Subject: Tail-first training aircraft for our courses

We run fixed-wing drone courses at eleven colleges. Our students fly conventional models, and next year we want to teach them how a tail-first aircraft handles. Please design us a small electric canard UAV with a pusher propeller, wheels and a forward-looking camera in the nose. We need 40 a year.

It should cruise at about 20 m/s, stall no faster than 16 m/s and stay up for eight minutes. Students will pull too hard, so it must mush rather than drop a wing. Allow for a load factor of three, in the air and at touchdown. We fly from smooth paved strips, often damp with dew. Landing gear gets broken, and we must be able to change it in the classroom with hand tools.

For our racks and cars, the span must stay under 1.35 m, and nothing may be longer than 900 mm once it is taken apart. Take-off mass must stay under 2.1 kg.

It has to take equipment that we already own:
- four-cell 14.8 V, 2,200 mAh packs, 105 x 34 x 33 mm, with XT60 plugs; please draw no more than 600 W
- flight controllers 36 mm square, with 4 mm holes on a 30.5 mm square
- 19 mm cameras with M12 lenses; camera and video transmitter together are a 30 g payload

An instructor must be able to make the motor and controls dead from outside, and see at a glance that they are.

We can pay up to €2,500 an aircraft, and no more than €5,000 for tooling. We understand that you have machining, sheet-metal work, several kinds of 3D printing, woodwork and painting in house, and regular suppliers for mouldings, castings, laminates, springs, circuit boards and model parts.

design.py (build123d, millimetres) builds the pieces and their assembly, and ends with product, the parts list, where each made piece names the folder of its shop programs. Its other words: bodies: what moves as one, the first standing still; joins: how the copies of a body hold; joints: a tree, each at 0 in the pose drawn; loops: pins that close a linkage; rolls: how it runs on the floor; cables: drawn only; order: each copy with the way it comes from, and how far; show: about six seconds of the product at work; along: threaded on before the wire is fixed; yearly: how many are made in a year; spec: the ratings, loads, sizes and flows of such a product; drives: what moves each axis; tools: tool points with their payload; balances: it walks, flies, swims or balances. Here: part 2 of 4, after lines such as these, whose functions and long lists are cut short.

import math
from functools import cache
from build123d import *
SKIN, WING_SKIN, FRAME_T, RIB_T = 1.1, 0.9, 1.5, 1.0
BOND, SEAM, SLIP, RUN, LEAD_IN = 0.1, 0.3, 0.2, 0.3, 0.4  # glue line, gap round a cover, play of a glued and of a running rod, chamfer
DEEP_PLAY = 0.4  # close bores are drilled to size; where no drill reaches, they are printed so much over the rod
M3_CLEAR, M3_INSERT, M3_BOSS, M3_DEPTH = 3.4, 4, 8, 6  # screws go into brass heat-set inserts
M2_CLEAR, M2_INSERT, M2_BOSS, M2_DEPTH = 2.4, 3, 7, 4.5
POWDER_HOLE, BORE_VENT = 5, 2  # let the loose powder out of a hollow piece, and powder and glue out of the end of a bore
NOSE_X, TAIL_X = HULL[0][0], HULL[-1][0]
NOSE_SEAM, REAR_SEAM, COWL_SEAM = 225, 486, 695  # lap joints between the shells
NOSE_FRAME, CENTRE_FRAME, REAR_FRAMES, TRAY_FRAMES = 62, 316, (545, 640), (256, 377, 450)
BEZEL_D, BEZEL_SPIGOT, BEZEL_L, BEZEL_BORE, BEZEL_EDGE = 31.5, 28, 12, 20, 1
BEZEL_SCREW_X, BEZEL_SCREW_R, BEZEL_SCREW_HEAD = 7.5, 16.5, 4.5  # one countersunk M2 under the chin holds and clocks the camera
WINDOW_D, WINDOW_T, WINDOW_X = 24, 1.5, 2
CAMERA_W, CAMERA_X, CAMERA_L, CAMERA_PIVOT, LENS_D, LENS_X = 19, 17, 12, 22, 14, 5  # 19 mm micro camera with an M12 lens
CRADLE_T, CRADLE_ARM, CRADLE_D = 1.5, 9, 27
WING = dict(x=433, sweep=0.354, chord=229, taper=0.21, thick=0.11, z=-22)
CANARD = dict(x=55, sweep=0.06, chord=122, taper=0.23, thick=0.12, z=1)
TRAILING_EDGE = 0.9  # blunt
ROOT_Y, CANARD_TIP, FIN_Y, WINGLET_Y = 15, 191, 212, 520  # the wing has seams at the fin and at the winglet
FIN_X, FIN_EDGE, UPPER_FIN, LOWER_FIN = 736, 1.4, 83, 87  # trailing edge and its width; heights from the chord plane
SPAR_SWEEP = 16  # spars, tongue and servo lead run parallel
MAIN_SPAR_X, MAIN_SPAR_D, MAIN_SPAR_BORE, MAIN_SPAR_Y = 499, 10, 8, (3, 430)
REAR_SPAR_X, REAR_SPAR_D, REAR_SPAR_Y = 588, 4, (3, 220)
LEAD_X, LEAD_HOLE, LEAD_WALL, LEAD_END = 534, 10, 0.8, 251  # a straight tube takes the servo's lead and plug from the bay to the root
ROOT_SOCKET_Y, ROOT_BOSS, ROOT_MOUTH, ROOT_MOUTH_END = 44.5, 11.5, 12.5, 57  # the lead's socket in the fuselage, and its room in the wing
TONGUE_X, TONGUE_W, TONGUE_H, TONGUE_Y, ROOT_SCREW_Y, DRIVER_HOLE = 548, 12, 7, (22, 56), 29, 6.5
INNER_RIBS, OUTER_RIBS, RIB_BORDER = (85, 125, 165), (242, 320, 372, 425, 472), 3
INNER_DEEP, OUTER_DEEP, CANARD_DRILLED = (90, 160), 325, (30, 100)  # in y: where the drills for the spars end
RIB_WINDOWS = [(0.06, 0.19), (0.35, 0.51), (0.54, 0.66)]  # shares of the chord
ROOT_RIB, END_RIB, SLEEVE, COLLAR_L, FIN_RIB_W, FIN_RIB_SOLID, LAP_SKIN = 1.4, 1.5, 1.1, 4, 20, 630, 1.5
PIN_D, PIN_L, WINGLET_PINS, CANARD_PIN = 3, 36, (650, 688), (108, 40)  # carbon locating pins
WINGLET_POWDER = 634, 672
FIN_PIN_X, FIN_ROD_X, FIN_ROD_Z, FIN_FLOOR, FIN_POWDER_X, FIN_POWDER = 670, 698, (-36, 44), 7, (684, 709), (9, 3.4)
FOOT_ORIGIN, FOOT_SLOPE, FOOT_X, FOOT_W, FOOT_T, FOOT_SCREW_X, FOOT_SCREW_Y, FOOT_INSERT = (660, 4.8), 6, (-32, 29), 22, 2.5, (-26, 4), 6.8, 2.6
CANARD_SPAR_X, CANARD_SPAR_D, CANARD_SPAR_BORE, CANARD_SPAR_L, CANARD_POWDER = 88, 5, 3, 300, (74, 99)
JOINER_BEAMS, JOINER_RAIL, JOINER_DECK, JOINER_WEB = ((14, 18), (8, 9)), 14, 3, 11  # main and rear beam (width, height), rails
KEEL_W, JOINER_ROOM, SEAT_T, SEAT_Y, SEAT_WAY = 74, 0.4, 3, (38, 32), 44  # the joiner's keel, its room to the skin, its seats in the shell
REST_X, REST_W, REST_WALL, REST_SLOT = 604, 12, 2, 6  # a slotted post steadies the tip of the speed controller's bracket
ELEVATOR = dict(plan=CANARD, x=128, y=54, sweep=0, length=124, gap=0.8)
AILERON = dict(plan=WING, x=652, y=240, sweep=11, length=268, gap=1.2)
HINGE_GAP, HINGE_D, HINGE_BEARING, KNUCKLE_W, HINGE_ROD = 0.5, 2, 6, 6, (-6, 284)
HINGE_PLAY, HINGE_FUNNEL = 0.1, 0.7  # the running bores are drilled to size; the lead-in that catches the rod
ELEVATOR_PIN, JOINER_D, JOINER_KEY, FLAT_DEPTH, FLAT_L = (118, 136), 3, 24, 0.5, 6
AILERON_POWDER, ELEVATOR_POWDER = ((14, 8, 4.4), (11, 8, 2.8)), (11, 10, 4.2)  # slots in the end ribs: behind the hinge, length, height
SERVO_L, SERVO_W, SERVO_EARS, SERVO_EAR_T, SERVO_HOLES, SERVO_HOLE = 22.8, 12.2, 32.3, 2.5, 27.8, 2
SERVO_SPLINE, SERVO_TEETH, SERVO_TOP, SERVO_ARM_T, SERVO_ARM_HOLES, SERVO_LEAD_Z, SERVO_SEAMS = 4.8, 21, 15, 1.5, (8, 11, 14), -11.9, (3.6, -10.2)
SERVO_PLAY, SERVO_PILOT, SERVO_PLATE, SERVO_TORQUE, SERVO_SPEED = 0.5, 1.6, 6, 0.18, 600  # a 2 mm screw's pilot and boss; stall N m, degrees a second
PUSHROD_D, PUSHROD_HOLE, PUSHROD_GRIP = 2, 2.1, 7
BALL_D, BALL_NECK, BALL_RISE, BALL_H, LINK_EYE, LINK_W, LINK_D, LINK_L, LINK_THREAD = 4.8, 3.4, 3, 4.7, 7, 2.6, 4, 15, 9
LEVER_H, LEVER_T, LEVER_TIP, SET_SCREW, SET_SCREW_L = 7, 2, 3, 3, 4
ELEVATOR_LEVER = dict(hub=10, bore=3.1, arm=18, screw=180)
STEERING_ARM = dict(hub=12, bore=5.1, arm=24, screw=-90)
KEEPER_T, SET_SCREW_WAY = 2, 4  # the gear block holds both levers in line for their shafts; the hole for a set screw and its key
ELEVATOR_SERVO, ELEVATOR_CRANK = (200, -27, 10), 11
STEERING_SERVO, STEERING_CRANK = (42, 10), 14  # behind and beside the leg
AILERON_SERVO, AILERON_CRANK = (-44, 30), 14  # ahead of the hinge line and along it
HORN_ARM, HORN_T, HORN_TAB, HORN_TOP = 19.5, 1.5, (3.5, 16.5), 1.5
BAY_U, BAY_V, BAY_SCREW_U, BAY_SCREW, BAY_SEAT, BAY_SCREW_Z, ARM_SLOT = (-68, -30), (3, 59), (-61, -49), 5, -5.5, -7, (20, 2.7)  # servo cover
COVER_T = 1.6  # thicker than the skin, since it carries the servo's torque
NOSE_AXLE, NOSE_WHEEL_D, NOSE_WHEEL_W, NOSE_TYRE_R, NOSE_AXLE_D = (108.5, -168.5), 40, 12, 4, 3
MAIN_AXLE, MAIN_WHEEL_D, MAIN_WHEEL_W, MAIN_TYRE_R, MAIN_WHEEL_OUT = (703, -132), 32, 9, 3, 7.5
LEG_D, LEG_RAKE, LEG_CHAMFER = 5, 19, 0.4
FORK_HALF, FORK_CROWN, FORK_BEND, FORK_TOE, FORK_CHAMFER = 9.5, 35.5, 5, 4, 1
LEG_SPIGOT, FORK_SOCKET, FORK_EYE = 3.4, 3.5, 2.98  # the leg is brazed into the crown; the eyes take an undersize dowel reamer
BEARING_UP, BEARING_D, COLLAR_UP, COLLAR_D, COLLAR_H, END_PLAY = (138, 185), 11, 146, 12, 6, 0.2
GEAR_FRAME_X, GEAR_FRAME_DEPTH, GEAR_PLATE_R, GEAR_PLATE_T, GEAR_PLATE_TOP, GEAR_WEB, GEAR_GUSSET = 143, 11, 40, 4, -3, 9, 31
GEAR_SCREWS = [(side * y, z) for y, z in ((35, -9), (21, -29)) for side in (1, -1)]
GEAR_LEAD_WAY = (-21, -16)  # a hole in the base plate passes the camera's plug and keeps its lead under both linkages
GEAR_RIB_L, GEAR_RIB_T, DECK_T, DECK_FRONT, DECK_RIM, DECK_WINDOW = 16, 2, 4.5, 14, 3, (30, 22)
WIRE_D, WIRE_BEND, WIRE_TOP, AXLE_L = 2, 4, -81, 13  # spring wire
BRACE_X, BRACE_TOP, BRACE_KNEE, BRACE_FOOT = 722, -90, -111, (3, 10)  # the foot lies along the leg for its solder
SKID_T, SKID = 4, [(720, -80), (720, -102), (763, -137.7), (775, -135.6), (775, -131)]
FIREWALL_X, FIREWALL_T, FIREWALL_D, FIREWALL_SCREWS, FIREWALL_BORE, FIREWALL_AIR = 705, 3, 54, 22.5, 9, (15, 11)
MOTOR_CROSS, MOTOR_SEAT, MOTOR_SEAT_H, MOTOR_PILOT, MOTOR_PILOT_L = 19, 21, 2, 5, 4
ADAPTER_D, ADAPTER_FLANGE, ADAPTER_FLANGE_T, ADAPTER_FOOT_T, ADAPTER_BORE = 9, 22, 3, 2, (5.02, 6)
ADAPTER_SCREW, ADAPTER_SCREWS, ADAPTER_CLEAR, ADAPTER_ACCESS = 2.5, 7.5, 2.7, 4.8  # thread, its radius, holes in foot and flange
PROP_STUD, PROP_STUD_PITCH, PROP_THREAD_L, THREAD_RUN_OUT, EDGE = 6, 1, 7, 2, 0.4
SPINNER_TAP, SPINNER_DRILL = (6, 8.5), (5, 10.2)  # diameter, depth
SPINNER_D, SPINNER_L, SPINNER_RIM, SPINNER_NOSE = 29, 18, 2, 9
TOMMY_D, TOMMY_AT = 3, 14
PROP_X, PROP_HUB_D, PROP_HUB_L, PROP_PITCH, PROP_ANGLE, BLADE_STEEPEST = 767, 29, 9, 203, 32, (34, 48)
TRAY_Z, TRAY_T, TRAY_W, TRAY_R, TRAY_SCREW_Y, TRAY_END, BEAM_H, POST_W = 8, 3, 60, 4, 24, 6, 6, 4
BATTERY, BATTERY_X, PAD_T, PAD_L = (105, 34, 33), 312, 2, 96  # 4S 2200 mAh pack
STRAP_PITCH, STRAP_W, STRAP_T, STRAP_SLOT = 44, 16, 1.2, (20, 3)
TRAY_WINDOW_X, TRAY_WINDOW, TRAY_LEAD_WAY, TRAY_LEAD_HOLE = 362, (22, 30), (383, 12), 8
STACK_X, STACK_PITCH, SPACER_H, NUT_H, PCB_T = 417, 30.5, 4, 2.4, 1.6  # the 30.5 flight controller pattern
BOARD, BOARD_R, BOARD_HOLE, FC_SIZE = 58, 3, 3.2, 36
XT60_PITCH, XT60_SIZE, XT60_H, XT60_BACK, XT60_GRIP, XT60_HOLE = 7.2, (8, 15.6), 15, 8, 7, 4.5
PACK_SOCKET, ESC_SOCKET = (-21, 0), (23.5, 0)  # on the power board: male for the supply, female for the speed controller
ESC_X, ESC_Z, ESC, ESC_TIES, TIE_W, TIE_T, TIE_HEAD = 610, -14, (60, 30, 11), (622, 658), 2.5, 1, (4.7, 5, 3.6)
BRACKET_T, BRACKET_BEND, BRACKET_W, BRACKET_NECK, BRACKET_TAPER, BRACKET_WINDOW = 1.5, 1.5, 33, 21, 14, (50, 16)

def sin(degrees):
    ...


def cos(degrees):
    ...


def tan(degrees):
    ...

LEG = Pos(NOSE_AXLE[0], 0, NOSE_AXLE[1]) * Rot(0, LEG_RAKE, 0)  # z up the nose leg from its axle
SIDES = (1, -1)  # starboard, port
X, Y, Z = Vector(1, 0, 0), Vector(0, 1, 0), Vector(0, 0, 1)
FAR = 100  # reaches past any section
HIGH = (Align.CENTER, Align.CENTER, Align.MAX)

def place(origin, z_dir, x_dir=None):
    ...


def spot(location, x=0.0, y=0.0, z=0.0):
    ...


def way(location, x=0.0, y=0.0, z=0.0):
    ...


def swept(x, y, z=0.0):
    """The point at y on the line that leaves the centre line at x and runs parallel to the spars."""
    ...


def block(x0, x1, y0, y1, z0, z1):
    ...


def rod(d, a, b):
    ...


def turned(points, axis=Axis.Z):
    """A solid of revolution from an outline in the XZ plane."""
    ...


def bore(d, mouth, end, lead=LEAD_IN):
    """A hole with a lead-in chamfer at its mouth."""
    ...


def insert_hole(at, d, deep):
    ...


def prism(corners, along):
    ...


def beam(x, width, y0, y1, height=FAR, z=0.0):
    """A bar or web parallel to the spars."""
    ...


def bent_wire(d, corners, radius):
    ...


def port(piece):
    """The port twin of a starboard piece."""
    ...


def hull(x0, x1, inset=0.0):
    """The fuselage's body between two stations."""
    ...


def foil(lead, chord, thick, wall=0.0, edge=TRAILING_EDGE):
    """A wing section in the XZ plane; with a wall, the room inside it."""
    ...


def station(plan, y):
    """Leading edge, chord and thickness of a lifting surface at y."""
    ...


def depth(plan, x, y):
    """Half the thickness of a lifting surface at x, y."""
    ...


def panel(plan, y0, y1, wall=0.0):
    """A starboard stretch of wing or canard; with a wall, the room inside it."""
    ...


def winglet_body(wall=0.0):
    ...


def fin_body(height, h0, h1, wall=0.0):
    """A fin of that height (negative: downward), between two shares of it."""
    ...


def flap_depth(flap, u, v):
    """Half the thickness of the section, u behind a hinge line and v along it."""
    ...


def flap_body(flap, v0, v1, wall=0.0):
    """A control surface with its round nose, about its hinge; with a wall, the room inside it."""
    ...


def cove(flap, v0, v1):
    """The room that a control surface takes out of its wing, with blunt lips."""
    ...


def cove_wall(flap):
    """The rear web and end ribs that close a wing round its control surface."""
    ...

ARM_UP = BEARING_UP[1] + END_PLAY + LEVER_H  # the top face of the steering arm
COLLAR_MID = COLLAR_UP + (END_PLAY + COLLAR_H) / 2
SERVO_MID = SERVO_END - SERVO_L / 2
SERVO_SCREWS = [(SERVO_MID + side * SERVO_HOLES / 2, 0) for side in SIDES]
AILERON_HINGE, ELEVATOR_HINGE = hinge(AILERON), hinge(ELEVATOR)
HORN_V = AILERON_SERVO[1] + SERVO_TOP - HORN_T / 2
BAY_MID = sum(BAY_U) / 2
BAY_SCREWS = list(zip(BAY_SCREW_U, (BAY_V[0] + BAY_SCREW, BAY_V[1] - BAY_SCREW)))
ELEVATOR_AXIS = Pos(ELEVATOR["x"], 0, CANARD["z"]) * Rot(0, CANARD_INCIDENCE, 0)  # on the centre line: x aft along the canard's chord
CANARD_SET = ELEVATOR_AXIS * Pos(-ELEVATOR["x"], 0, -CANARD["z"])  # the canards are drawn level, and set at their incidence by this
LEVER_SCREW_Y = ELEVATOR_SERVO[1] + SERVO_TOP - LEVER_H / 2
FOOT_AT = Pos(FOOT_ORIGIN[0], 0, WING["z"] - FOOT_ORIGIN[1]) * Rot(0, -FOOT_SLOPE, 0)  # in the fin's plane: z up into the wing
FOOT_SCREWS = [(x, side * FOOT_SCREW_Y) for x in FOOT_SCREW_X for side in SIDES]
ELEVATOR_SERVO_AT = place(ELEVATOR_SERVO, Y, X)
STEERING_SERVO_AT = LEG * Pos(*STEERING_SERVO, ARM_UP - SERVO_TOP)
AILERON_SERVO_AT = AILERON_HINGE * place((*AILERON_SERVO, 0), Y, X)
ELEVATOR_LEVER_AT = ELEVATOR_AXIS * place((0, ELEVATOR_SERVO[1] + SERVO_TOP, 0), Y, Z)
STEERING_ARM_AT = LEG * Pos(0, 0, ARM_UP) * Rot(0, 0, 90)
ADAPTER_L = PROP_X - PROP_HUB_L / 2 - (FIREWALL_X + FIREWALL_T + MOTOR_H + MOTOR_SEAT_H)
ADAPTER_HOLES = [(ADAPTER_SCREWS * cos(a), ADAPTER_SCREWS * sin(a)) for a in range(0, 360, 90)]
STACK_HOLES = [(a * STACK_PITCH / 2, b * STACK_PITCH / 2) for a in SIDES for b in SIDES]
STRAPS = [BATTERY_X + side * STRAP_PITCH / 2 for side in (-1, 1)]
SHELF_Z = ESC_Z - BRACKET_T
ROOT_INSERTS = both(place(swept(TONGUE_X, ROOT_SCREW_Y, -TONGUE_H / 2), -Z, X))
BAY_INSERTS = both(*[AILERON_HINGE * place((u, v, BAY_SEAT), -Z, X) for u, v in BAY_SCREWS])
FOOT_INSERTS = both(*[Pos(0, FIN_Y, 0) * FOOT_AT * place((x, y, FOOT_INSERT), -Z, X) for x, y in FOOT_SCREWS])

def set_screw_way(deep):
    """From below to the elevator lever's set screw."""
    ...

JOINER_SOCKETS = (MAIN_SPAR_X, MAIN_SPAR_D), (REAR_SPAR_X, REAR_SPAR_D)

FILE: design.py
def make_wing_joiner():
    """Carries both pairs of spars through the fuselage; the wings' tongues are screwed to its rails."""
    z, rail_top = WING["z"], WING["z"] - TONGUE_H / 2
    with BuildPart() as joiner:
        add([beam(x, width, 0, FAR, height) for x, (width, height) in zip((MAIN_SPAR_X, REAR_SPAR_X), JOINER_BEAMS)])
        add(beam(MAIN_SPAR_X, JOINER_DECK, 0, KEEL_W / 2, FAR / 2, -FAR / 4))  # the keel, down to the belly, stiffens the main beam
        edges = TONGUE_Y[0] - 2 * RUN - JOINER_DECK, ROOT_SCREW_Y + JOINER_RAIL / 2
        corners = [swept(MAIN_SPAR_X, edges[0]), swept(REAR_SPAR_X, edges[0]), swept(REAR_SPAR_X, edges[1]), swept(MAIN_SPAR_X, edges[1])]
        add(prism([c + Z * (rail_top - z) for c in corners], -Z * JOINER_DECK))
        web = [swept(x, y, rail_top - z - JOINER_DECK) for x, y in ((MAIN_SPAR_X, edges[0]), (REAR_SPAR_X, edges[0]),
                                                                    (REAR_SPAR_X, edges[0] + JOINER_DECK), (MAIN_SPAR_X, edges[0] + JOINER_DECK))]
        add(prism(web, Z * JOINER_WEB))
        with BuildSketch(Plane.XZ):  # the post for the bracket's tip, with a lead-in to its slot
            low, high = SHELF_Z - RUN, ESC_Z + RUN
            Polygon((REAR_SPAR_X, z), (REST_X - REST_SLOT, z), (REST_X, low - REST_WALL), (REST_X, low - 2 * LEAD_IN), (REST_X - 2 * LEAD_IN, low),
                    (REST_X - REST_SLOT, low), (REST_X - REST_SLOT, high), (REST_X - 2 * LEAD_IN, high), (REST_X, high + 2 * LEAD_IN),
                    (REST_X, high + REST_WALL), (REST_X - 2 * REST_SLOT, high + REST_WALL), (REAR_SPAR_X, low - REST_WALL), align=None)
        extrude(amount=-REST_W / 2)
        add([rod(d + SLIP, swept(x, -d), swept(x, FAR)) for x, d in JOINER_SOCKETS], mode=Mode.SUBTRACT)
        add(rod(M3_CLEAR, spot(ROOT_INSERTS[0], z=-1), spot(ROOT_INSERTS[0], z=JOINER_DECK + 1)), mode=Mode.SUBTRACT)
        mirror(about=Plane.XZ)
        add(hull(REAR_SEAM, COWL_SEAM, SKIN + JOINER_ROOM), mode=Mode.INTERSECT)
    return joiner.part


def make_firewall():
    with BuildPart() as firewall:
        with BuildSketch():
            Circle(FIREWALL_D / 2)
            Circle(FIREWALL_BORE / 2, mode=Mode.SUBTRACT)
            with PolarLocations(FIREWALL_AIR[0], 4, 45):
                Circle(FIREWALL_AIR[1] / 2, mode=Mode.SUBTRACT)
        extrude(amount=-FIREWALL_T)
        for radius in (MOTOR_CROSS / 2, FIREWALL_SCREWS):
            with PolarLocations(radius, 4):
                Hole(M3_CLEAR / 2)
    return firewall.part


def bracket_shelf():
    """Seen from above, with x = 0 on the firewall; it ends where the bend starts."""
    tip, front, back = REST_X - REST_SLOT + 1 - FIREWALL_X, ESC_X - FIREWALL_X, ESC_X + ESC[0] - FIREWALL_X
    half = [(tip, REST_W / 2), (tip + REST_SLOT, REST_W / 2), (front + 2, BRACKET_W / 2), (back, BRACKET_W / 2),
            (back + BRACKET_TAPER, BRACKET_NECK / 2), (-BRACKET_T - BRACKET_BEND, BRACKET_NECK / 2)]
    with BuildSketch() as shelf:
        Polygon(*[(x, -y) for x, y in half], *half[::-1], align=None)
        with Locations(*[(x - FIREWALL_X, side * BRACKET_W / 2) for x in ESC_TIES for side in SIDES]):  # notches for the ties
            Rectangle(TIE_W + 1, BRACKET_W - ESC[1], mode=Mode.SUBTRACT)
        with Locations(((front + back) / 2, 0)):
            SlotOverall(*BRACKET_WINDOW, mode=Mode.SUBTRACT)
    return shelf.sketch


def bracket_flange():
    """Round the motor's axis, with x upward; it starts where the bend ends."""
    start = ESC_Z + BRACKET_BEND
    with BuildSketch() as flange:
        with Locations((start, 0)):
            Rectangle(BRACKET_NECK / 2 - start, BRACKET_NECK, align=(Align.MIN, Align.CENTER))
        fillet(flange.vertices().group_by(Axis.X)[-1], TRAY_R)
        Circle(FIREWALL_BORE / 2, mode=Mode.SUBTRACT)
        with PolarLocations(MOTOR_CROSS / 2, 4, 45):
            Circle(M3_CLEAR / 2, mode=Mode.SUBTRACT)
    return flange.sketch


def make_controller_bracket():
    with BuildPart() as bracket:
        with BuildSketch(Plane.XY.offset(SHELF_Z)):
            add(bracket_shelf())
        extrude(amount=BRACKET_T)
        with BuildSketch(Plane.XZ):  # the bend
            with Locations((-BRACKET_T - BRACKET_BEND, ESC_Z + BRACKET_BEND)):
                Circle(BRACKET_BEND + BRACKET_T)
                Circle(BRACKET_BEND, mode=Mode.SUBTRACT)
                Rectangle(FAR, FAR, align=(Align.MIN, Align.MAX), mode=Mode.INTERSECT)
        extrude(amount=BRACKET_NECK / 2, both=True)
        with BuildSketch(Plane((0, 0, 0), x_dir=Z, z_dir=-X)):
            add(bracket_flange())
        extrude(amount=BRACKET_T)
    return bracket.part


# ======== Camera mount

def make_bezel():
    seat = WINDOW_D / 2 + BOND
    with BuildPart() as bezel:
        with BuildSketch(Plane.XZ):
            Polygon((seat + EDGE, 0), (BEZEL_D / 2 - BEZEL_EDGE, 0), (BEZEL_D / 2, -BEZEL_EDGE), (BEZEL_D / 2, -NOSE_X), (BEZEL_SPIGOT / 2, -NOSE_X),
                    (BEZEL_SPIGOT / 2, EDGE - BEZEL_L),
                    (BEZEL_SPIGOT / 2 - EDGE, -BEZEL_L), (BEZEL_BORE / 2 + EDGE, -BEZEL_L), (BEZEL_BORE / 2, EDGE - BEZEL_L),
                    (BEZEL_BORE / 2, -WINDOW_X - WINDOW_T), (seat, -WINDOW_X - WINDOW_T), (seat, -EDGE), align=None)
        revolve(axis=Axis.Z)
        add(rod(2, (0, 0, -BEZEL_SCREW_X), (BEZEL_D, 0, -BEZEL_SCREW_X)), mode=Mode.SUBTRACT)  # tapped M2
    return bezel.part


def make_camera_cradle():
    tube, start = BEZEL_BORE / 2 - BOND, LENS_X - 0.5
    with BuildPart() as cradle:
        with BuildSketch(Plane.XZ):
            Polygon((start, tube - CRADLE_T), (start, tube - LEAD_IN), (start + LEAD_IN, tube), (BEZEL_L, tube), (BEZEL_L, CRADLE_D / 2),
                    (BEZEL_L + CRADLE_T, CRADLE_D / 2), (BEZEL_L + CRADLE_T, tube - CRADLE_T), align=None)
        revolve(axis=Axis.X)
        with BuildSketch(Plane.XZ.offset(CAMERA_W / 2), Plane.XZ.offset(-CAMERA_W / 2 - CRADLE_T)):
            with Locations((CAMERA_PIVOT, 0)):
                Circle(CRADLE_ARM / 2)
                Rectangle(CAMERA_PIVOT - BEZEL_L - CRADLE_T / 2, CRADLE_ARM, align=(Align.MAX, Align.CENTER))
                Circle(M2_CLEAR / 2, mode=Mode.SUBTRACT)
        extrude(amount=CRADLE_T)
    return cradle.part


# ======== Wings

def rib(y, t=RIB_T):
    """A wing rib with its windows; the skin trims it."""
    lead, chord, _ = station(WING, y)
    with BuildPart() as web:
        with BuildSketch(Plane.XZ.offset(-y)):
            with Locations((lead + chord / 2, WING["z"])):
                Rectangle(chord + FAR, FAR / 2)
        extrude(amount=t / 2, both=True)
        add(rib_windows(y), mode=Mode.SUBTRACT)
    return web.part


def rib_windows(y):
    lead, chord, _ = station(WING, y)
    with BuildPart() as windows:
        with BuildSketch(Plane.XZ.offset(-y)):
            for shares in RIB_WINDOWS:
                a, b = (lead + s * chord for s in shares)
                with Locations(((a + b) / 2, WING["z"])):
                    SlotOverall(b - a, 2 * (min(depth(WING, a + 3, y), depth(WING, b - 3, y)) - RIB_BORDER))
        extrude(amount=END_RIB, both=True)
    return windows.part


def spar_collar(y):
    return beam(MAIN_SPAR_X, MAIN_SPAR_D + SLIP + 2 * SLEEVE, y - COLLAR_L / 2, y + COLLAR_L / 2)


def spar_bores(y0, y1, play=SLIP):
    return [rod(d + play, swept(x, y0), swept(x, min(y1, y[1] + 0.5)))
            for x, d, y in ((MAIN_SPAR_X, MAIN_SPAR_D, MAIN_SPAR_Y), (REAR_SPAR_X, REAR_SPAR_D, REAR_SPAR_Y))]


def lead_tube(d, y0, y1):
    """Along the servo's lead, with its ends square to the span."""
    return rod(d, swept(LEAD_X, y0 - d), swept(LEAD_X, y1 + d)) & block(0, FIN_X, y0, y1, -FAR, FAR)


def lead_walls(y0, y1, ribs, t=RIB_T):
    """The tube for the servo's lead, and the struts that hold it in the ribs' windows."""
    outside = LEAD_HOLE + 2 * LEAD_WALL
    return [lead_tube(outside, y0, y1), *(beam(LEAD_X, outside + 2 * RIB_BORDER, y - t / 2, y + t / 2) for y in ribs)]


def foot_flat(y0, y1):
    """The flat under the starboard wing that the lower fin's foot lies on, between two distances from the fin."""
    return block(*FOOT_X, y0, y1, 0, LAP_SKIN).moved(Pos(0, FIN_Y, 0) * FOOT_AT)


def foot_holes():
    return [rod(M2_CLEAR, spot(at), spot(at, z=FAR / 10)) for at in FOOT_INSERTS[:len(FOOT_SCREWS)]]


def lap_y(toward):
    """The rib that a panel's thickened lap ends at, and that the fin rib stops on."""
    return FIN_Y + toward * (FIN_RIB_W / 2 + SLIP + RIB_T / 2)


def fin_pin_hole():
    return rod(PIN_D + SLIP, (FIN_PIN_X, FIN_Y, -FAR), (FIN_PIN_X, FIN_Y, FAR))


@cache
def make_right_inner_wing():
    span, first = (WING["x"], COWL_SEAM), INNER_RIBS[0]
    with BuildPart() as room:
        add([panel(WING, ROOT_Y - 1, lap_y(-1), WING_SKIN), panel(WING, INNER_RIBS[-1], FIN_Y + 1, LAP_SKIN)])
        add(hull(*span, -BOND - ROOT_RIB), mode=Mode.SUBTRACT)
        add([beam(MAIN_SPAR_X, RIB_T, 0, lap_y(-1)), beam(TONGUE_X, RIB_T, 0, first), *map(rib, (*INNER_RIBS, lap_y(-1)))], mode=Mode.SUBTRACT)
        add([*map(spar_collar, INNER_RIBS[1:]), *(rod(d + SLIP + 2 * SLEEVE, swept(x, 0), swept(x, first + 3))
                                                  for x, d in ((MAIN_SPAR_X, MAIN_SPAR_D), (REAR_SPAR_X, REAR_SPAR_D)))], mode=Mode.SUBTRACT)
        add([*lead_walls(0, lap_y(-1) + RIB_T / 2, (*INNER_RIBS, lap_y(-1))), lead_tube(ROOT_MOUTH + 2 * LEAD_WALL, 0, ROOT_MOUTH_END + 2)],
            mode=Mode.SUBTRACT)
    with BuildPart() as wing:
        add([panel(WING, ROOT_Y, FIN_Y), foot_flat(-FOOT_W / 2, 0)])
        add(hull(*span, -BOND), mode=Mode.SUBTRACT)
        add(room.part, mode=Mode.SUBTRACT)
        add(beam(TONGUE_X, TONGUE_W, *TONGUE_Y, TONGUE_H))
        chamfer(wing.edges().group_by(Axis.Y)[0], 2 * LEAD_IN)
        add([*spar_bores(0, FIN_Y), fin_pin_hole(), lead_tube(LEAD_HOLE, 0, FIN_Y), lead_tube(ROOT_MOUTH, 0, ROOT_MOUTH_END), *foot_holes(),
             insert_hole(ROOT_INSERTS[0], M3_INSERT, TONGUE_H + 1)], mode=Mode.SUBTRACT)
        add(spar_bores(*INNER_DEEP, DEEP_PLAY), mode=Mode.SUBTRACT)
    return wing.part


@cache
def make_right_fin_rib():
    """The spigot between the two wing panels, which leads the landing loads from the fins into both spars."""
    half, wall = FIN_RIB_W / 2, LAP_SKIN + BOND

    def body(*rows):
        """Through rows of (distance from the fin, wall); the inboard half slides in along the spars."""
        return Solid.make_loft([foil(*station(WING, FIN_Y + max(v, 0)), wall).moved(Pos(min(v, 0) * tan(SPAR_SWEEP), FIN_Y + v, WING["z"]))
                                for v, wall in rows], ruled=True)

    with BuildPart() as pockets:
        add(body(*[(v, wall + SKIN + SLIP) for v in (-half - 1, 0, half + 1)]))
        add([rib(FIN_Y, END_RIB), beam(MAIN_SPAR_X, MAIN_SPAR_D + SLIP + 2 * SLEEVE, 0, WINGLET_Y),
             block(FIN_RIB_SOLID, FIN_X, 0, WINGLET_Y, -FAR, FAR), *lead_walls(FIN_Y - FIN_RIB_W, FIN_Y + FIN_RIB_W, [FIN_Y], END_RIB)], mode=Mode.SUBTRACT)
    with BuildPart() as fin_rib:
        add(body((-half, wall + SEAM), *[(v, wall) for v in (1 - half, 0, half - 1)], (half, wall + SEAM)))  # with a lead-in at both ends
        add(pockets.part, mode=Mode.SUBTRACT)
        add([*spar_bores(0, WINGLET_Y), fin_pin_hole(), lead_tube(LEAD_HOLE, 0, WINGLET_Y)], mode=Mode.SUBTRACT)
        add([rod(M2_INSERT, spot(at, z=FOOT_INSERT), spot(at, z=-M2_DEPTH)) for at in FOOT_INSERTS[:len(FOOT_SCREWS)]], mode=Mode.SUBTRACT)
    return fin_rib.part


def bay(grow, top):
    """The servo cover's plan, from below the wing up to a height."""
    with BuildPart() as outline:
        with BuildSketch(Plane(AILERON_HINGE).offset(top)):
            with Locations((BAY_MID, sum(BAY_V) / 2)):
                RectangleRounded(BAY_U[1] - BAY_U[0] + 2 * grow, BAY_V[1] - BAY_V[0] + 2 * grow, 3 + grow)
        extrude(amount=-FAR / 4)
    return outline.part


def winglet_pin_blocks():
    wide = PIN_D / 2 + SLIP + SLEEVE
    return [block(x - wide, x + wide, WINGLET_Y - PIN_L / 2 - 2, WINGLET_Y + PIN_L / 2 + 2, -FAR, FAR) for x in WINGLET_PINS]


def winglet_pin_holes(toward):
    return [bore(PIN_D + SLIP, (x, WINGLET_Y, WING["z"]), (x, WINGLET_Y + toward * (PIN_L / 2 + SLIP), WING["z"])) for x in WINGLET_PINS]


@cache
def make_right_outer_wing():
    length, gap = AILERON["length"], AILERON["gap"]
    knuckle = length / 2 - KNUCKLE_W / 2, length / 2 + KNUCKLE_W / 2
    posts = [block(u - M2_BOSS / 2, u + M2_BOSS / 2, v - side * M2_BOSS / 2, v + side * (BAY_SCREW + 2), -FAR, FAR)
             for (u, v), side in zip(BAY_SCREWS, (-1, 1))]
    bearings = [block(-4, 4, HINGE_ROD[0] - 1, 0, -FAR, FAR), block(-4, FAR, length, HINGE_ROD[1] + 15, -FAR, FAR)]
    with BuildPart() as room:
        add([panel(WING, lap_y(1), WINGLET_Y - END_RIB, WING_SKIN), panel(WING, FIN_Y - 1, OUTER_RIBS[0], LAP_SKIN)])
        add([cove_wall(AILERON), beam(MAIN_SPAR_X, RIB_T, lap_y(1), OUTER_RIBS[-1]), *map(rib, (lap_y(1), *OUTER_RIBS))], mode=Mode.SUBTRACT)
        add([*map(spar_collar, OUTER_RIBS[:-1]), *winglet_pin_blocks(), *(b.moved(AILERON_HINGE) for b in posts + bearings)], mode=Mode.SUBTRACT)
        add(lead_walls(lap_y(1) - RIB_T / 2, LEAD_END, (lap_y(1), OUTER_RIBS[0])), mode=Mode.SUBTRACT)
    with BuildPart() as behind_knuckle:
        add(block(0, FAR, knuckle[0] - 1, knuckle[1] + 1, -12, 12))
        add(rod(2 * flap_depth(AILERON, 0, length / 2) - 1, (0, 0, 0), (0, length, 0)), mode=Mode.SUBTRACT)
    with BuildPart() as wing:
        add([panel(WING, FIN_Y, WINGLET_Y), foot_flat(0, FOOT_W / 2)])
        add(room.part, mode=Mode.SUBTRACT)
        add([cove(AILERON, -gap, knuckle[0]), cove(AILERON, knuckle[1], length + gap), bay(0, BAY_SEAT)], mode=Mode.SUBTRACT)
        add(behind_knuckle.part.moved(AILERON_HINGE), mode=Mode.SUBTRACT)
        add([spar_bores(0, WINGLET_Y)[0], fin_pin_hole(), *winglet_pin_holes(-1), *(insert_hole(at, M2_INSERT, M2_DEPTH) for at in BAY_INSERTS[:2]),
             rod(HINGE_D + SLIP, spot(AILERON_HINGE, y=HINGE_ROD[0]), spot(AILERON_HINGE, y=length + FAR))], mode=Mode.SUBTRACT)
        add([lead_tube(LEAD_HOLE, FIN_Y, LEAD_END + 1), *foot_holes(), spar_bores(OUTER_DEEP, WINGLET_Y, DEEP_PLAY)[0],
             rod(HINGE_D + DEEP_PLAY, spot(AILERON_HINGE, y=HINGE_ROD[0]), spot(AILERON_HINGE, y=length))], mode=Mode.SUBTRACT)
        with BuildSketch(Plane(AILERON_HINGE)):  # the hinge rod goes in dry, and is glued through these holes
            with Locations(*[(0, v) for v in ((HINGE_ROD[0] - gap) / 2, length / 2, (length + HINGE_ROD[1]) / 2)]):
                Circle(BORE_VENT / 2 - SLIP)
        extrude(amount=-FAR / 10, mode=Mode.SUBTRACT)
    return wing.part


@cache
def make_right_winglet():
    z = WING["z"]
    with BuildPart() as room:
        add(winglet_body(WING_SKIN))
        add([block(0, 2 * FIN_X, 0, WINGLET_Y + END_RIB, -FAR, FAR), *winglet_pin_blocks()], mode=Mode.SUBTRACT)
    with BuildPart() as winglet:
        add(winglet_body())
        add(room.part, mode=Mode.SUBTRACT)
        add([*winglet_pin_holes(1), *(rod(POWDER_HOLE, (x, WINGLET_Y - 1, z), (x, WINGLET_Y + END_RIB + 1, z)) for x in WINGLET_POWDER)],
            mode=Mode.SUBTRACT)
    return winglet.part


@cache
def make_right_aileron():
    length, nose = AILERON["length"], flap_depth(AILERON, 0, AILERON["length"] / 2)
    notch = length / 2 - KNUCKLE_W / 2 - HINGE_GAP, length / 2 + KNUCKLE_W / 2 + HINGE_GAP
    with BuildPart() as room:
        add(flap_body(AILERON, END_RIB, length - END_RIB, WING_SKIN))
        add([block(-FAR, nose + 1.5, v0, v1, -FAR, FAR) for v0, v1 in ((0, HINGE_BEARING), (notch[0] - HINGE_BEARING, notch[1] + HINGE_BEARING),
                                                                       (length - HINGE_BEARING, length))], mode=Mode.SUBTRACT)
        add(block(-FAR, HORN_TAB[1] + 2, HORN_V - 2.5, HORN_V + 2.5, -FAR, FAR), mode=Mode.SUBTRACT)
    with BuildPart() as aileron:
        add(flap_body(AILERON, 0, length))
        add(room.part, mode=Mode.SUBTRACT)
        add([block(-FAR, nose + RUN, *notch, -FAR, FAR), rod(HINGE_D + HINGE_PLAY, (0, -1, 0), (0, length + 1, 0)),
             block(HORN_TAB[0] - BOND, HORN_TAB[1] + BOND, HORN_V - HORN_T / 2 - BOND, HORN_V + HORN_T / 2 + BOND, -FAR, HORN_TOP)],
            mode=Mode.SUBTRACT)
        add(rod(HINGE_D + DEEP_PLAY, (0, 2 * HINGE_BEARING, 0), (0, length - 2 * HINGE_BEARING, 0)), mode=Mode.SUBTRACT)
        add([bore(HINGE_D + HINGE_PLAY, (0, v, 0), (0, v - 2, 0), lead) for v, lead in
             ((HINGE_BEARING, HINGE_FUNNEL), (HORN_V + 2.5, HINGE_FUNNEL), (notch[0], LEAD_IN), (notch[1] + HINGE_BEARING, HINGE_FUNNEL),
              (length, LEAD_IN))], mode=Mode.SUBTRACT)
        for v, (u, *slot) in zip((END_RIB / 2, length - END_RIB / 2), AILERON_POWDER):  # powder holes in the end ribs
            with BuildSketch(Plane.XZ.offset(-v)):
                with Locations((u, 0)):
                    SlotOverall(*slot)
            extrude(amount=END_RIB, both=True, mode=Mode.SUBTRACT)
    return aileron.part


def make_aileron_horn():
    root = -flap_depth(AILERON, 0, HORN_V)
    with BuildPart() as horn:
        with BuildSketch(Plane.XZ):
            with BuildLine():
                tip = CenterArc((0, -HORN_ARM), LEVER_TIP, 155, 160)
                Polyline(tip @ 1, (HORN_TAB[1], root), (HORN_TAB[1], HORN_TOP), (HORN_TAB[0], HORN_TOP), (HORN_TAB[0], root), tip @ 0)
            make_face()
            with Locations((0, -HORN_ARM)):
                Circle(PUSHROD_HOLE / 2, mode=Mode.SUBTRACT)
        extrude(amount=HORN_T / 2, both=True)
    return horn.part


@cache
def make_right_servo_cover():
    span = OUTER_RIBS[0] - 5, OUTER_RIBS[1]
    case = SERVO_MID - (SERVO_L + SERVO_PLAY) / 2, SERVO_MID + (SERVO_L + SERVO_PLAY) / 2
    with BuildPart() as posts:
        add([block(x, x + side * 5, -4, FAR, -SERVO_PLATE, 0).moved(AILERON_SERVO_AT) for x, side in zip(case, (-1, 1))])
        add([rod(M2_BOSS, spot(at), spot(at, z=FAR / 4)) for at in BAY_INSERTS[:2]])
        add(panel(WING, *span, WING_SKIN / 2), mode=Mode.INTERSECT)
    with BuildPart() as cover:
        add(panel(WING, *span))
        add(panel(WING, span[0] - 1, span[1] + 1, COVER_T), mode=Mode.SUBTRACT)
        add(bay(-SEAM, 0), mode=Mode.INTERSECT)
        add(posts.part)
        with BuildSketch(Plane(AILERON_HINGE)):
            with Locations((AILERON_SERVO[0], HORN_V)):
                SlotOverall(*ARM_SLOT)
        extrude(amount=-FAR / 4, mode=Mode.SUBTRACT)
        add([rod(SERVO_PILOT, spot(AILERON_SERVO_AT, x, y, 1), spot(AILERON_SERVO_AT, x, y, -SERVO_PLATE - 1)) for x, y in SERVO_SCREWS],
            mode=Mode.SUBTRACT)
        for at in BAY_INSERTS[:2]:
            add([rod(M2_CLEAR, spot(at, z=-1), spot(at, z=FAR / 4)), rod(M2_CLEAR + 2, spot(at, z=BAY_SEAT - BAY_SCREW_Z), spot(at, z=FAR / 4))],
                mode=Mode.SUBTRACT)
    return cover.part


def fin_rods(height):
    """Where the pin and the rod enter a fin, and how far."""
    return (FIN_PIN_X, PIN_L / 2), (FIN_ROD_X, abs(FIN_ROD_Z[height > 0]))

def fin(height, hollow):
    """A fin that saddles the wing's trailing edge, hollow up to a share of its height."""
    z, toward = WING["z"], math.copysign(1, height)
    lead, chord, thick = station(WING, FIN_Y)
    saddle = Solid.extrude(Face(foil(lead, chord + 2 * RUN, thick, edge=TRAILING_EDGE + 3 * BOND).moved(Pos(0, -FIN_RIB_W / 2, z))), Y * FIN_RIB_W)
    rods, wide = fin_rods(height), PIN_D / 2 + SLIP + SLEEVE
    with BuildPart() as room:
        add(fin_body(height, FIN_FLOOR / abs(height), hollow, WING_SKIN))
        add([block(x - wide - ahead, x + wide, -FAR, FAR, z, z + toward * (reach + 1.5)) for (x, reach), ahead in zip(rods, (FAR, 0))],
            mode=Mode.SUBTRACT)
    with BuildPart() as blade:
        add(fin_body(height, 0, 1))
        add([room.part, saddle], mode=Mode.SUBTRACT)
        add([bore(PIN_D + SLIP, (x, 0, z), (x, 0, z + toward * (reach + SLIP))) for x, reach in rods], mode=Mode.SUBTRACT)
        add([rod(BORE_VENT, (x, 0, z), (x, 0, z + toward * (reach + 2))) for x, reach in rods], mode=Mode.SUBTRACT)
        with BuildSketch(Plane.XY.offset(z)):  # powder holes
            with Locations(*[(x, 0) for x in FIN_POWDER_X]):
                SlotOverall(*FIN_POWDER)
        extrude(amount=toward * (FIN_FLOOR + 1), mode=Mode.SUBTRACT)
    return blade.part


def make_upper_fin():
    return fin(UPPER_FIN, 0.98)


LEG_BORES = (MAIN_AXLE[0], WIRE_TOP), (BRACE_X, BRACE_TOP)


def make_lower_fin():
    """It comes off the wing, with its leg and wheel, by the four screws in its foot."""
    z, tip = WING["z"], WING["z"] - LOWER_FIN
    with BuildPart() as foot:
        with BuildSketch(Plane(FOOT_AT)):
            with Locations((sum(FOOT_X) / 2, 0)):
                RectangleRounded(FOOT_X[1] - FOOT_X[0], FOOT_W, TRAY_R)
            with Locations(*FOOT_SCREWS):
                Circle(M2_CLEAR / 2, mode=Mode.SUBTRACT)
        extrude(amount=-FOOT_T)
        with BuildSketch(Plane.XY.offset(z)):  # the pin and the powder hole go on through it
            with Locations((FIN_PIN_X, 0)):
                Circle((PIN_D + SLIP) / 2)
            with Locations((FIN_POWDER_X[0], 0)):
                SlotOverall(*FIN_POWDER)
        extrude(amount=-FAR, mode=Mode.SUBTRACT)
    with BuildPart() as lower:
        add(fin(-LOWER_FIN, 0.6))
        add(block(FOOT_X[0], FOOT_X[1] + RUN, -FOOT_W, FOOT_W, 0, FOOT_W).moved(FOOT_AT), mode=Mode.SUBTRACT)
        add(foot.part)
        add(prism([(x, -SKID_T / 2, z) for x, z in SKID], Y * SKID_T))
        add([bore(WIRE_D + SLIP, (x, 0, tip), (x, 0, top), LEAD_IN / 2) for x, top in LEG_BORES], mode=Mode.SUBTRACT)
    return lower.part


# ======== Canards and elevators

CANARD_SPAR_END, CANARD_PIN_END = CANARD_SPAR_L / 2 + 0.5, CANARD_PIN[1] + PIN_L / 2 + SLIP
# The drilled bores: diameter, x, and the two ends in y
CANARD_BORES = [(CANARD_SPAR_D + SLIP, CANARD_SPAR_X, *CANARD_DRILLED), (PIN_D + SLIP, CANARD_PIN[0], ROOT_Y, CANARD_PIN_END),
                (JOINER_D + HINGE_PLAY, ELEVATOR["x"], ROOT_Y, ELEVATOR["y"] + 1),
                (HINGE_D + SLIP, ELEVATOR["x"], CANARD_TIP + 1, ELEVATOR["y"] + ELEVATOR["length"] - 1)]


@cache
def make_right_canard():
    z, length, gap, pin_x, spar_end, pin_end = CANARD["z"], ELEVATOR["length"], ELEVATOR["gap"], CANARD_PIN[0], CANARD_SPAR_END, CANARD_PIN_END

    def fuselage(inset):
        return hull(NOSE_X, NOSE_SEAM, inset).moved(CANARD_SET.inverse())

    with BuildPart() as room:
        add(panel(CANARD, ROOT_Y - 1, CANARD_TIP - END_RIB, WING_SKIN))
        add(fuselage(-BOND - ROOT_RIB), mode=Mode.SUBTRACT)
        add([cove_wall(ELEVATOR), *(block(-4, FAR, v0, v1, -FAR, FAR).moved(ELEVATOR_HINGE) for v0, v1 in ((-FAR, 0), (length, length + FAR)))],
            mode=Mode.SUBTRACT)
        add([rod(CANARD_SPAR_D + DEEP_PLAY + 2 * WING_SKIN, (CANARD_SPAR_X, 0, z), (CANARD_SPAR_X, spar_end + 1, z)),
             block(CANARD_SPAR_X - RIB_T / 2, CANARD_SPAR_X + RIB_T / 2, 0, spar_end, -FAR, FAR),
             rod(PIN_D + SLIP + 2 * SLEEVE, (pin_x, 0, z), (pin_x, pin_end + 1, z))], mode=Mode.SUBTRACT)
    with BuildPart() as canard:
        add(panel(CANARD, ROOT_Y, CANARD_TIP))
        add(fuselage(-BOND), mode=Mode.SUBTRACT)
        add(room.part, mode=Mode.SUBTRACT)
        add(cove(ELEVATOR, -gap, length + gap), mode=Mode.SUBTRACT)
        holes = [*CANARD_BORES, *((POWDER_HOLE, x, 0, ELEVATOR["y"]) for x in CANARD_POWDER),
                 (CANARD_SPAR_D + DEEP_PLAY, CANARD_SPAR_X, CANARD_DRILLED[1], spar_end),
                 (CANARD_SPAR_D - 1, CANARD_SPAR_X, spar_end - 1, spar_end + 2), (BORE_VENT, pin_x, pin_end - 1, pin_end + 2)]
        add([rod(d, (x, y0, z), (x, y1, z)) for d, x, y0, y1 in holes], mode=Mode.SUBTRACT)
    return canard.part


@cache
def make_right_elevator():
    length = ELEVATOR["length"]
    with BuildPart() as room:
        add(flap_body(ELEVATOR, END_RIB, ELEVATOR_PIN[0] - 2, WING_SKIN))
        add(block(-FAR, JOINER_D, 0, JOINER_KEY + 1.5, -FAR, FAR), mode=Mode.SUBTRACT)
    with BuildPart() as elevator:
        add(flap_body(ELEVATOR, 0, length))
        add(room.part, mode=Mode.SUBTRACT)
        with BuildSketch(Plane.XZ):  # the socket keys on the joiner's flat
            Circle((JOINER_D + SLIP) / 2)
            with Locations((0, FLAT_DEPTH - JOINER_D / 2 - SLIP / 2)):
                Rectangle(2 * JOINER_D, JOINER_D, align=(Align.CENTER, Align.MAX), mode=Mode.SUBTRACT)
        extrude(amount=-JOINER_KEY - SLIP, mode=Mode.SUBTRACT)
        # The glue goes in deep, and the joiner drives what is over on into the hollow, away from the bearing
        add([bore(JOINER_D + SLIP, (0, 0, 0), (0, 1, 0)), rod(BORE_VENT, (0, JOINER_KEY, 0), (0, JOINER_KEY + 2, 0))], mode=Mode.SUBTRACT)
        with BuildSketch(Plane.XZ):  # powder hole
            with Locations((ELEVATOR_POWDER[0], 0)):
                SlotOverall(*ELEVATOR_POWDER[1:])
        extrude(amount=-END_RIB - 1, mode=Mode.SUBTRACT)
        add(bore(HINGE_D + HINGE_PLAY, (0, length, 0), (0, ELEVATOR_PIN[0] - HINGE_GAP, 0)), mode=Mode.SUBTRACT)
    return elevator.part


JOINER_HALF = ELEVATOR["y"] + JOINER_KEY
JOINER_FLATS = [(-JOINER_HALF - 1, 1 - ELEVATOR["y"]), (LEVER_SCREW_Y - FLAT_L / 2, LEVER_SCREW_Y + FLAT_L / 2), (ELEVATOR["y"] - 1, JOINER_HALF + 1)]


def make_elevator_joiner():
    with BuildPart() as joiner:
        Cylinder(JOINER_D / 2, 2 * JOINER_HALF)
        chamfer(joiner.edges().filter_by(GeomType.CIRCLE), RUN)
        add([block(JOINER_D / 2 - FLAT_DEPTH, JOINER_D, -JOINER_D, JOINER_D, a, b) for a, b in JOINER_FLATS], mode=Mode.SUBTRACT)
    return joiner.part


def lever(hub, bore, arm, screw):
    with BuildPart() as piece:
        lean = math.degrees(math.asin((hub / 2 - LEVER_TIP) / arm))
        with BuildSketch():
            with BuildLine():
                tip = CenterArc((arm, 0), LEVER_TIP, lean - 90, 180 - 2 * lean)
                back = CenterArc((0, 0), hub / 2, 90 - lean, 180 + 2 * lean)
                Line(tip @ 1, back @ 0)
                Line(back @ 1, tip @ 0)
            make_face()
        extrude(amount=-LEVER_T)
        Cylinder(hub / 2, LEVER_H, align=HIGH)
        Hole(bore / 2)
        chamfer(piece.edges().filter_by(GeomType.CIRCLE).filter_by(lambda edge: math.isclose(edge.radius, bore / 2)), RUN)
        with Locations((arm, 0)):
            Hole(PUSHROD_HOLE / 2)
        add(rod(SET_SCREW, (0, 0, -LEVER_H / 2), (hub * cos(screw), hub * sin(screw), -LEVER_H / 2)), mode=Mode.SUBTRACT)
    return piece.part


def make_elevator_lever():
    return lever(**ELEVATOR_LEVER)


def make_steering_arm():
    return lever(**STEERING_ARM)


# Each linkage: the servo's arm (x along it, z = 0 its top face), the ball's seat on it, and the ball's seat on the lever
ELEVATOR_ARM_AT = ELEVATOR_SERVO_AT * Pos(0, 0, SERVO_TOP) * Rot(0, 0, -90)
STEERING_SERVO_ARM_AT = STEERING_SERVO_AT * Pos(0, 0, SERVO_TOP) * Rot(0, 0, 90)
AILERON_ARM_AT = AILERON_SERVO_AT * Pos(0, 0, SERVO_TOP) * Rot(0, 0, 90)
LINKS = {"elevator": (ELEVATOR_ARM_AT, spot(ELEVATOR_ARM_AT, ELEVATOR_CRANK), spot(ELEVATOR_LEVER_AT, ELEVATOR_LEVER["arm"])),
         "steering": (STEERING_SERVO_ARM_AT, spot(STEERING_SERVO_ARM_AT, STEERING_CRANK), spot(STEERING_ARM_AT, STEERING_ARM["arm"])),
         "aileron": (AILERON_ARM_AT, spot(AILERON_ARM_AT, AILERON_CRANK), spot(AILERON_HINGE, 0, HORN_V + HORN_T / 2, -HORN_ARM))}
PUSHROD_L = {name: (b - a).length for name, (_, a, b) in LINKS.items()}
PUSHROD_AT = {name: place(a, way(arm, z=1), b - a) for name, (arm, a, b) in LINKS.items()}
ROD_L = {name: 2 * round(length / 2 - LINK_L + PUSHROD_GRIP) for name, length in PUSHROD_L.items()}


# ======== Landing gear

def lever_cradle():
    """Holds the elevator lever between two cheeks, in line for the joiner that is pushed through the nose."""
    r, half = ELEVATOR_LEVER["hub"] / 2 + RUN, LEVER_H / 2 + RUN
    with BuildPart() as cradle:
        with BuildSketch(Plane.XZ.offset(-LEVER_SCREW_Y)):
            with Locations((ELEVATOR["x"], CANARD["z"])):
                Circle(r + KEEPER_T)
            with Locations((ELEVATOR["x"], GEAR_PLATE_TOP)):
                Rectangle(GEAR_FRAME_X + 1 - ELEVATOR["x"], GEAR_PLATE_T, align=(Align.MIN, Align.MAX))
        extrude(amount=half + KEEPER_T, both=True)
        with BuildSketch(Plane.XZ.offset(-LEVER_SCREW_Y)):
            with Locations((ELEVATOR["x"], CANARD["z"])):
                Circle(r)
            with Locations((ELEVATOR["x"], CANARD["z"] - KEEPER_T)):
                Rectangle(FAR, FAR, align=(Align.CENTER, Align.MIN))
        extrude(amount=half, both=True, mode=Mode.SUBTRACT)
        add([set_screw_way(r + KEEPER_T + 1), bore(JOINER_D + 2 * RUN, spot(ELEVATOR_AXIS, y=LEVER_SCREW_Y + half + KEEPER_T), spot(ELEVATOR_AXIS, y=-FAR))],
            mode=Mode.SUBTRACT)
    return cradle.part


def arm_keeper():
    """Holds the steering arm's hub over the upper bearing while the leg is pushed up through it."""
    r, low, high = STEERING_ARM["hub"] / 2 + RUN, BEARING_UP[1], ARM_UP + RUN
    with BuildPart() as keeper:
        add(turned([(BEARING_D / 3, low - 2 * KEEPER_T), (BEARING_D / 2, low - 2 * KEEPER_T), (r + KEEPER_T, low - KEEPER_T),
                    (r + KEEPER_T, high + KEEPER_T), (BEARING_D / 3, high + KEEPER_T), (BEARING_D / 3, high), (r, high), (r, low), (BEARING_D / 3, low)]))
        add(block(-FAR, FAR, -FAR, -BEARING_D / 3 - RUN, 0, 2 * ARM_UP), mode=Mode.INTERSECT)
    return keeper.part.moved(LEG)


def make_gear_block():
    """The nose leg's two bearings, with the deck for the steering servo and the wall for the elevator servo. Both linkages are built on it."""
    (u, v), deck = STEERING_SERVO, ARM_UP - SERVO_TOP
    wall_y, reach = ELEVATOR_SERVO[1] - DECK_T, SERVO_EARS / 2 + 2
    back, side = u + SERVO_MID + reach, v + SERVO_W / 2 + DECK_RIM
    with BuildPart() as gear:
        with BuildSketch(Plane.YZ.offset(GEAR_FRAME_X)):  # base plate
            Circle(GEAR_PLATE_R)
            with Locations((0, GEAR_PLATE_TOP)):
                Rectangle(FAR, FAR, align=(Align.CENTER, Align.MIN), mode=Mode.SUBTRACT)
            with Locations(*GEAR_SCREWS):
                Circle(M3_CLEAR / 2, mode=Mode.SUBTRACT)
            with Locations(GEAR_LEAD_WAY):
                Circle(LEAD_HOLE / 2, mode=Mode.SUBTRACT)
        extrude(amount=GEAR_PLATE_T)
        with BuildSketch(Plane.XY.offset(GEAR_PLATE_TOP)):  # gusset from the upper screws to the bearings
            root, apex = GEAR_FRAME_X + GEAR_PLATE_T, NOSE_AXLE[0] + (GEAR_PLATE_TOP - NOSE_AXLE[1]) * tan(LEG_RAKE)
            Polygon((root, -GEAR_GUSSET), (apex, -GEAR_WEB / 2), (apex, GEAR_WEB / 2), (root, GEAR_GUSSET), align=None)
        extrude(amount=-GEAR_PLATE_T)
        with BuildSketch(Plane.XZ):  # web from the plate to the bearings
            low, top = spot(LEG, z=BEARING_UP[0] + 1), spot(LEG, z=deck)
            Polygon((GEAR_FRAME_X + 1, low.Z), (low.X, low.Z), (top.X, top.Z), (GEAR_FRAME_X + 1, GEAR_PLATE_TOP - 1), align=None)
        extrude(amount=GEAR_WEB / 2, both=True)
        add([rod(BEARING_D, *(spot(LEG, z=up) for up in BEARING_UP)), lever_cradle(), arm_keeper()])
        with BuildSketch(Plane(LEG).offset(deck)):
            Polygon((0, -BEARING_D / 3), (DECK_FRONT, wall_y), (back, wall_y), (back, side), (DECK_FRONT, side), (0, BEARING_D / 3), align=None)
            with Locations(((DECK_FRONT + back) / 2, (wall_y + DECK_T + v - SERVO_W / 2) / 2)):
                RectangleRounded(*DECK_WINDOW, TRAY_R, mode=Mode.SUBTRACT)
        extrude(amount=-DECK_T)
        with BuildSketch(Plane.XZ.offset(-ELEVATOR_SERVO[1])):
            a, b = spot(LEG, DECK_FRONT + 1, 0, deck - 1), spot(LEG, back - 1, 0, deck - 1)
            x, top = ELEVATOR_SERVO[0] + SERVO_MID, ELEVATOR_SERVO[2] + SERVO_W / 2 + DECK_RIM
            Polygon((a.X, a.Z), (b.X, b.Z), (x + reach, top), (x - reach, top), (x - reach, ELEVATOR_SERVO[2] - SERVO_W / 2), align=None)
        extrude(amount=DECK_T)
        for at, toward in ((ELEVATOR_SERVO_AT, -1), (STEERING_SERVO_AT, 1)):  # open to one side, so that a servo slides in with its lead
            add([rod(M2_BOSS, spot(at, x, y), spot(at, x, y, -SERVO_PLATE)) for x, y in SERVO_SCREWS])
            with BuildSketch(Plane(at)):
                with Locations((SERVO_MID, toward * DECK_RIM / 2)):
                    Rectangle(SERVO_L + SERVO_PLAY, SERVO_W + SERVO_PLAY + DECK_RIM)
                with Locations(*SERVO_SCREWS):
                    Circle(SERVO_PILOT / 2)
            extrude(amount=-SERVO_PLATE, mode=Mode.SUBTRACT)
        with BuildSketch(Plane(LEG).offset(COLLAR_UP - RUN)):  # the collar's slot; the steering arm sets the leg's end play
            Rectangle(COLLAR_D + 1, 2 * COLLAR_D)
        extrude(amount=COLLAR_H + END_PLAY + RUN, mode=Mode.SUBTRACT)
        add(bore(LEG_D + SLIP, spot(LEG, z=BEARING_UP[0]), spot(LEG, z=ARM_UP)), mode=Mode.SUBTRACT)
    return gear.part


LEG_ENDS = FORK_CROWN - LEG_D / 2 + 0.5, FORK_CROWN + LEG_D / 2, ARM_UP + 0.8  # the spigot's end, the shoulder, the top
LEG_FLATS = [(up - FLAT_L / 2, up + FLAT_L / 2) for up in (COLLAR_MID, ARM_UP - LEVER_H / 2)]


def make_nose_leg():
    foot, shoulder, top = LEG_ENDS
    with BuildPart() as leg:
        with BuildSketch(Plane.XZ):
            Polygon((0, foot), (LEG_SPIGOT / 2 - RUN, foot), (LEG_SPIGOT / 2, foot + RUN), (LEG_SPIGOT / 2, shoulder), (LEG_D / 2, shoulder),
                    (LEG_D / 2, top - LEG_CHAMFER), (LEG_D / 2 - LEG_CHAMFER, top), (0, top), align=None)
        revolve(axis=Axis.Z)
        add([block(LEG_D / 2 - FLAT_DEPTH, LEG_D, -LEG_D, LEG_D, a, b) for a, b in LEG_FLATS], mode=Mode.SUBTRACT)
    return leg.part


FORK_CORNERS = [(-FORK_HALF, -FORK_TOE), (-FORK_HALF, FORK_CROWN), (FORK_HALF, FORK_CROWN), (FORK_HALF, -FORK_TOE)]
MAIN_LEG_CORNERS = [(0, WIRE_TOP - MAIN_AXLE[1]), (0, 0), (AXLE_L, 0)]
BRACE_CORNERS = [(BRACE_X - MAIN_AXLE[0], BRACE_TOP - MAIN_AXLE[1]), (BRACE_X - MAIN_AXLE[0], BRACE_KNEE - MAIN_AXLE[1]),
                 *((WIRE_D, z) for z in BRACE_FOOT[::-1])]


def make_nose_fork():
    with BuildPart() as fork:
        add(bent_wire(LEG_D, FORK_CORNERS, FORK_BEND))
        chamfer(fork.edges().group_by(Axis.Z)[0], FORK_CHAMFER)
        add([rod(FORK_EYE, (-FAR, 0, 0), (FAR, 0, 0)), rod(FORK_SOCKET, (0, 0, FORK_CROWN - LEG_D), (0, 0, FORK_CROWN + LEG_D))], mode=Mode.SUBTRACT)
    return fork.part


def make_leg_collar():
    with BuildPart() as collar:
        Cylinder(COLLAR_D / 2, COLLAR_H)
        Hole(STEERING_ARM["bore"] / 2)
        chamfer(collar.edges().filter_by(GeomType.CIRCLE), RUN)
        add(rod(SET_SCREW, (0, 0, 0), (COLLAR_D, 0, 0)), mode=Mode.SUBTRACT)
    return collar.part


def make_main_leg():
    return bent_wire(WIRE_D, MAIN_LEG_CORNERS, WIRE_BEND)


def make_leg_brace():
    return bent_wire(WIRE_D, BRACE_CORNERS, WIRE_BEND)


# ======== Propeller fittings

def make_prop_adapter():
    """z = 0 seats on the motor's bell, whose pilot centres it; four screws carry the torque either way."""
    neck, hub, r = ADAPTER_L - ADAPTER_FLANGE_T, ADAPTER_L + PROP_HUB_L, ADAPTER_FLANGE / 2
    tip, (pilot, deep) = hub + PROP_THREAD_L, ADAPTER_BORE
    with BuildPart() as adapter:
        with BuildSketch(Plane.XZ):
            Polygon((pilot / 2 + EDGE, 0), (r - EDGE, 0), (r, EDGE), (r, ADAPTER_FOOT_T), (ADAPTER_D / 2, ADAPTER_FOOT_T), (ADAPTER_D / 2, neck),
                    (r, neck), (r, ADAPTER_L - EDGE), (r - EDGE, ADAPTER_L), (PROP_STUD / 2, ADAPTER_L), (PROP_STUD / 2, tip - 2 * EDGE),
                    (PROP_STUD / 2 - 2 * EDGE, tip), (0, tip), (0, deep + pilot / 2 / tan(59)), (pilot / 2, deep), (pilot / 2, EDGE), align=None)
        revolve(axis=Axis.Z)
        for z, d, t in ((0, ADAPTER_CLEAR, ADAPTER_FOOT_T), (neck, ADAPTER_ACCESS, ADAPTER_FLANGE_T)):
            with BuildSketch(Plane.XY.offset(z)):
                with Locations(*ADAPTER_HOLES):
                    Circle(d / 2)
            extrude(amount=t, mode=Mode.SUBTRACT)
    return adapter.part


def tapped_hole(tap, drill):
    """A blind tapped hole up from z = 0, with the drill's point."""
    return turned([(0, 0), (tap[0] / 2, 0), (tap[0] / 2, tap[1]), (drill[0] / 2, tap[1]), (drill[0] / 2, drill[1]),
                   (0, drill[1] + drill[0] / 2 / tan(59))])


def spinner_arcs():
    """Two tangent arcs from the rim to the tip: the centre of the flank, its radius, and the point where they meet, as (radius, z)."""
    r, rise = SPINNER_D / 2, SPINNER_L - SPINNER_RIM - SPINNER_NOSE
    flank = (r * r + rise * rise - SPINNER_NOSE**2) / (2 * (r - SPINNER_NOSE))
    share = flank / (flank - SPINNER_NOSE)
    return (r - flank, SPINNER_RIM), flank, (r - flank + (flank - r) * share, SPINNER_RIM + rise * share)


def make_spinner_nut():
    _, flank, meet = spinner_arcs()
    with BuildPart() as spinner:
        with BuildSketch(Plane.XZ):
            with BuildLine():
                Polyline((0, SPINNER_L), (0, 0), (SPINNER_D / 2, 0), (SPINNER_D / 2, SPINNER_RIM))
                RadiusArc((SPINNER_D / 2, SPINNER_RIM), meet, -flank)
                RadiusArc(meet, (0, SPINNER_L), -SPINNER_NOSE)
            make_face()
        revolve(axis=Axis.Z)
        add(tapped_hole(SPINNER_TAP, SPINNER_DRILL), mode=Mode.SUBTRACT)
        add(rod(TOMMY_D, (0, -FAR, TOMMY_AT), (0, FAR, TOMMY_AT)), mode=Mode.SUBTRACT)  # for a tommy bar
    return spinner.part


# ======== Tray and board

def make_electronics_tray():
    """Carries the pack, the boards and the radio modules, which are wired on the bench and go in as one."""
    x0, x1 = TRAY_FRAMES[0], TRAY_FRAMES[-1]
    with BuildPart() as tray:
        with BuildSketch():
            with Locations(((x0 + x1) / 2, 0)):
                RectangleRounded(x1 - x0 + 2 * TRAY_END, TRAY_W, TRAY_R)
            with Locations(*[(x, side * TRAY_SCREW_Y) for x in TRAY_FRAMES for side in SIDES], *[(STACK_X + x, y) for x, y in STACK_HOLES]):
                Circle(M3_CLEAR / 2, mode=Mode.SUBTRACT)
            with Locations(*[(x, side * (BATTERY[1] + STRAP_SLOT[1]) / 2) for x in STRAPS for side in SIDES]):
                SlotOverall(*STRAP_SLOT, mode=Mode.SUBTRACT)
            with Locations((TRAY_WINDOW_X, 0)):
                RectangleRounded(*TRAY_WINDOW, TRAY_R, mode=Mode.SUBTRACT)
            with Locations(TRAY_LEAD_WAY):
                Circle(TRAY_LEAD_HOLE / 2, mode=Mode.SUBTRACT)
            with Locations((STACK_X, 0)):
                RectangleRounded(STACK_PITCH - 10, STACK_PITCH + 10, TRAY_R, mode=Mode.SUBTRACT)
        extrude(amount=TRAY_T)
    return tray.part


def make_battery_pad():
    with BuildPart() as pad:
        with BuildSketch():
            RectangleRounded(PAD_L, BATTERY[1] - 2, TRAY_R)
        extrude(amount=PAD_T)
    return pad.part


def make_power_board():
    with BuildPart() as board:
        with BuildSketch():
            RectangleRounded(BOARD, BOARD, BOARD_R)
            with Locations(*STACK_HOLES):
                Circle(BOARD_HOLE / 2, mode=Mode.SUBTRACT)
            with Locations(*[(x, y + side * XT60_PITCH / 2) for x, y in (PACK_SOCKET, ESC_SOCKET) for side in SIDES]):
                Circle(XT60_HOLE / 2, mode=Mode.SUBTRACT)
        extrude(amount=PCB_T)
    return board.part


# ======== Port twins

def make_left_inner_wing():
    return port(make_right_inner_wing())


def make_left_fin_rib():
    return port(make_right_fin_rib())
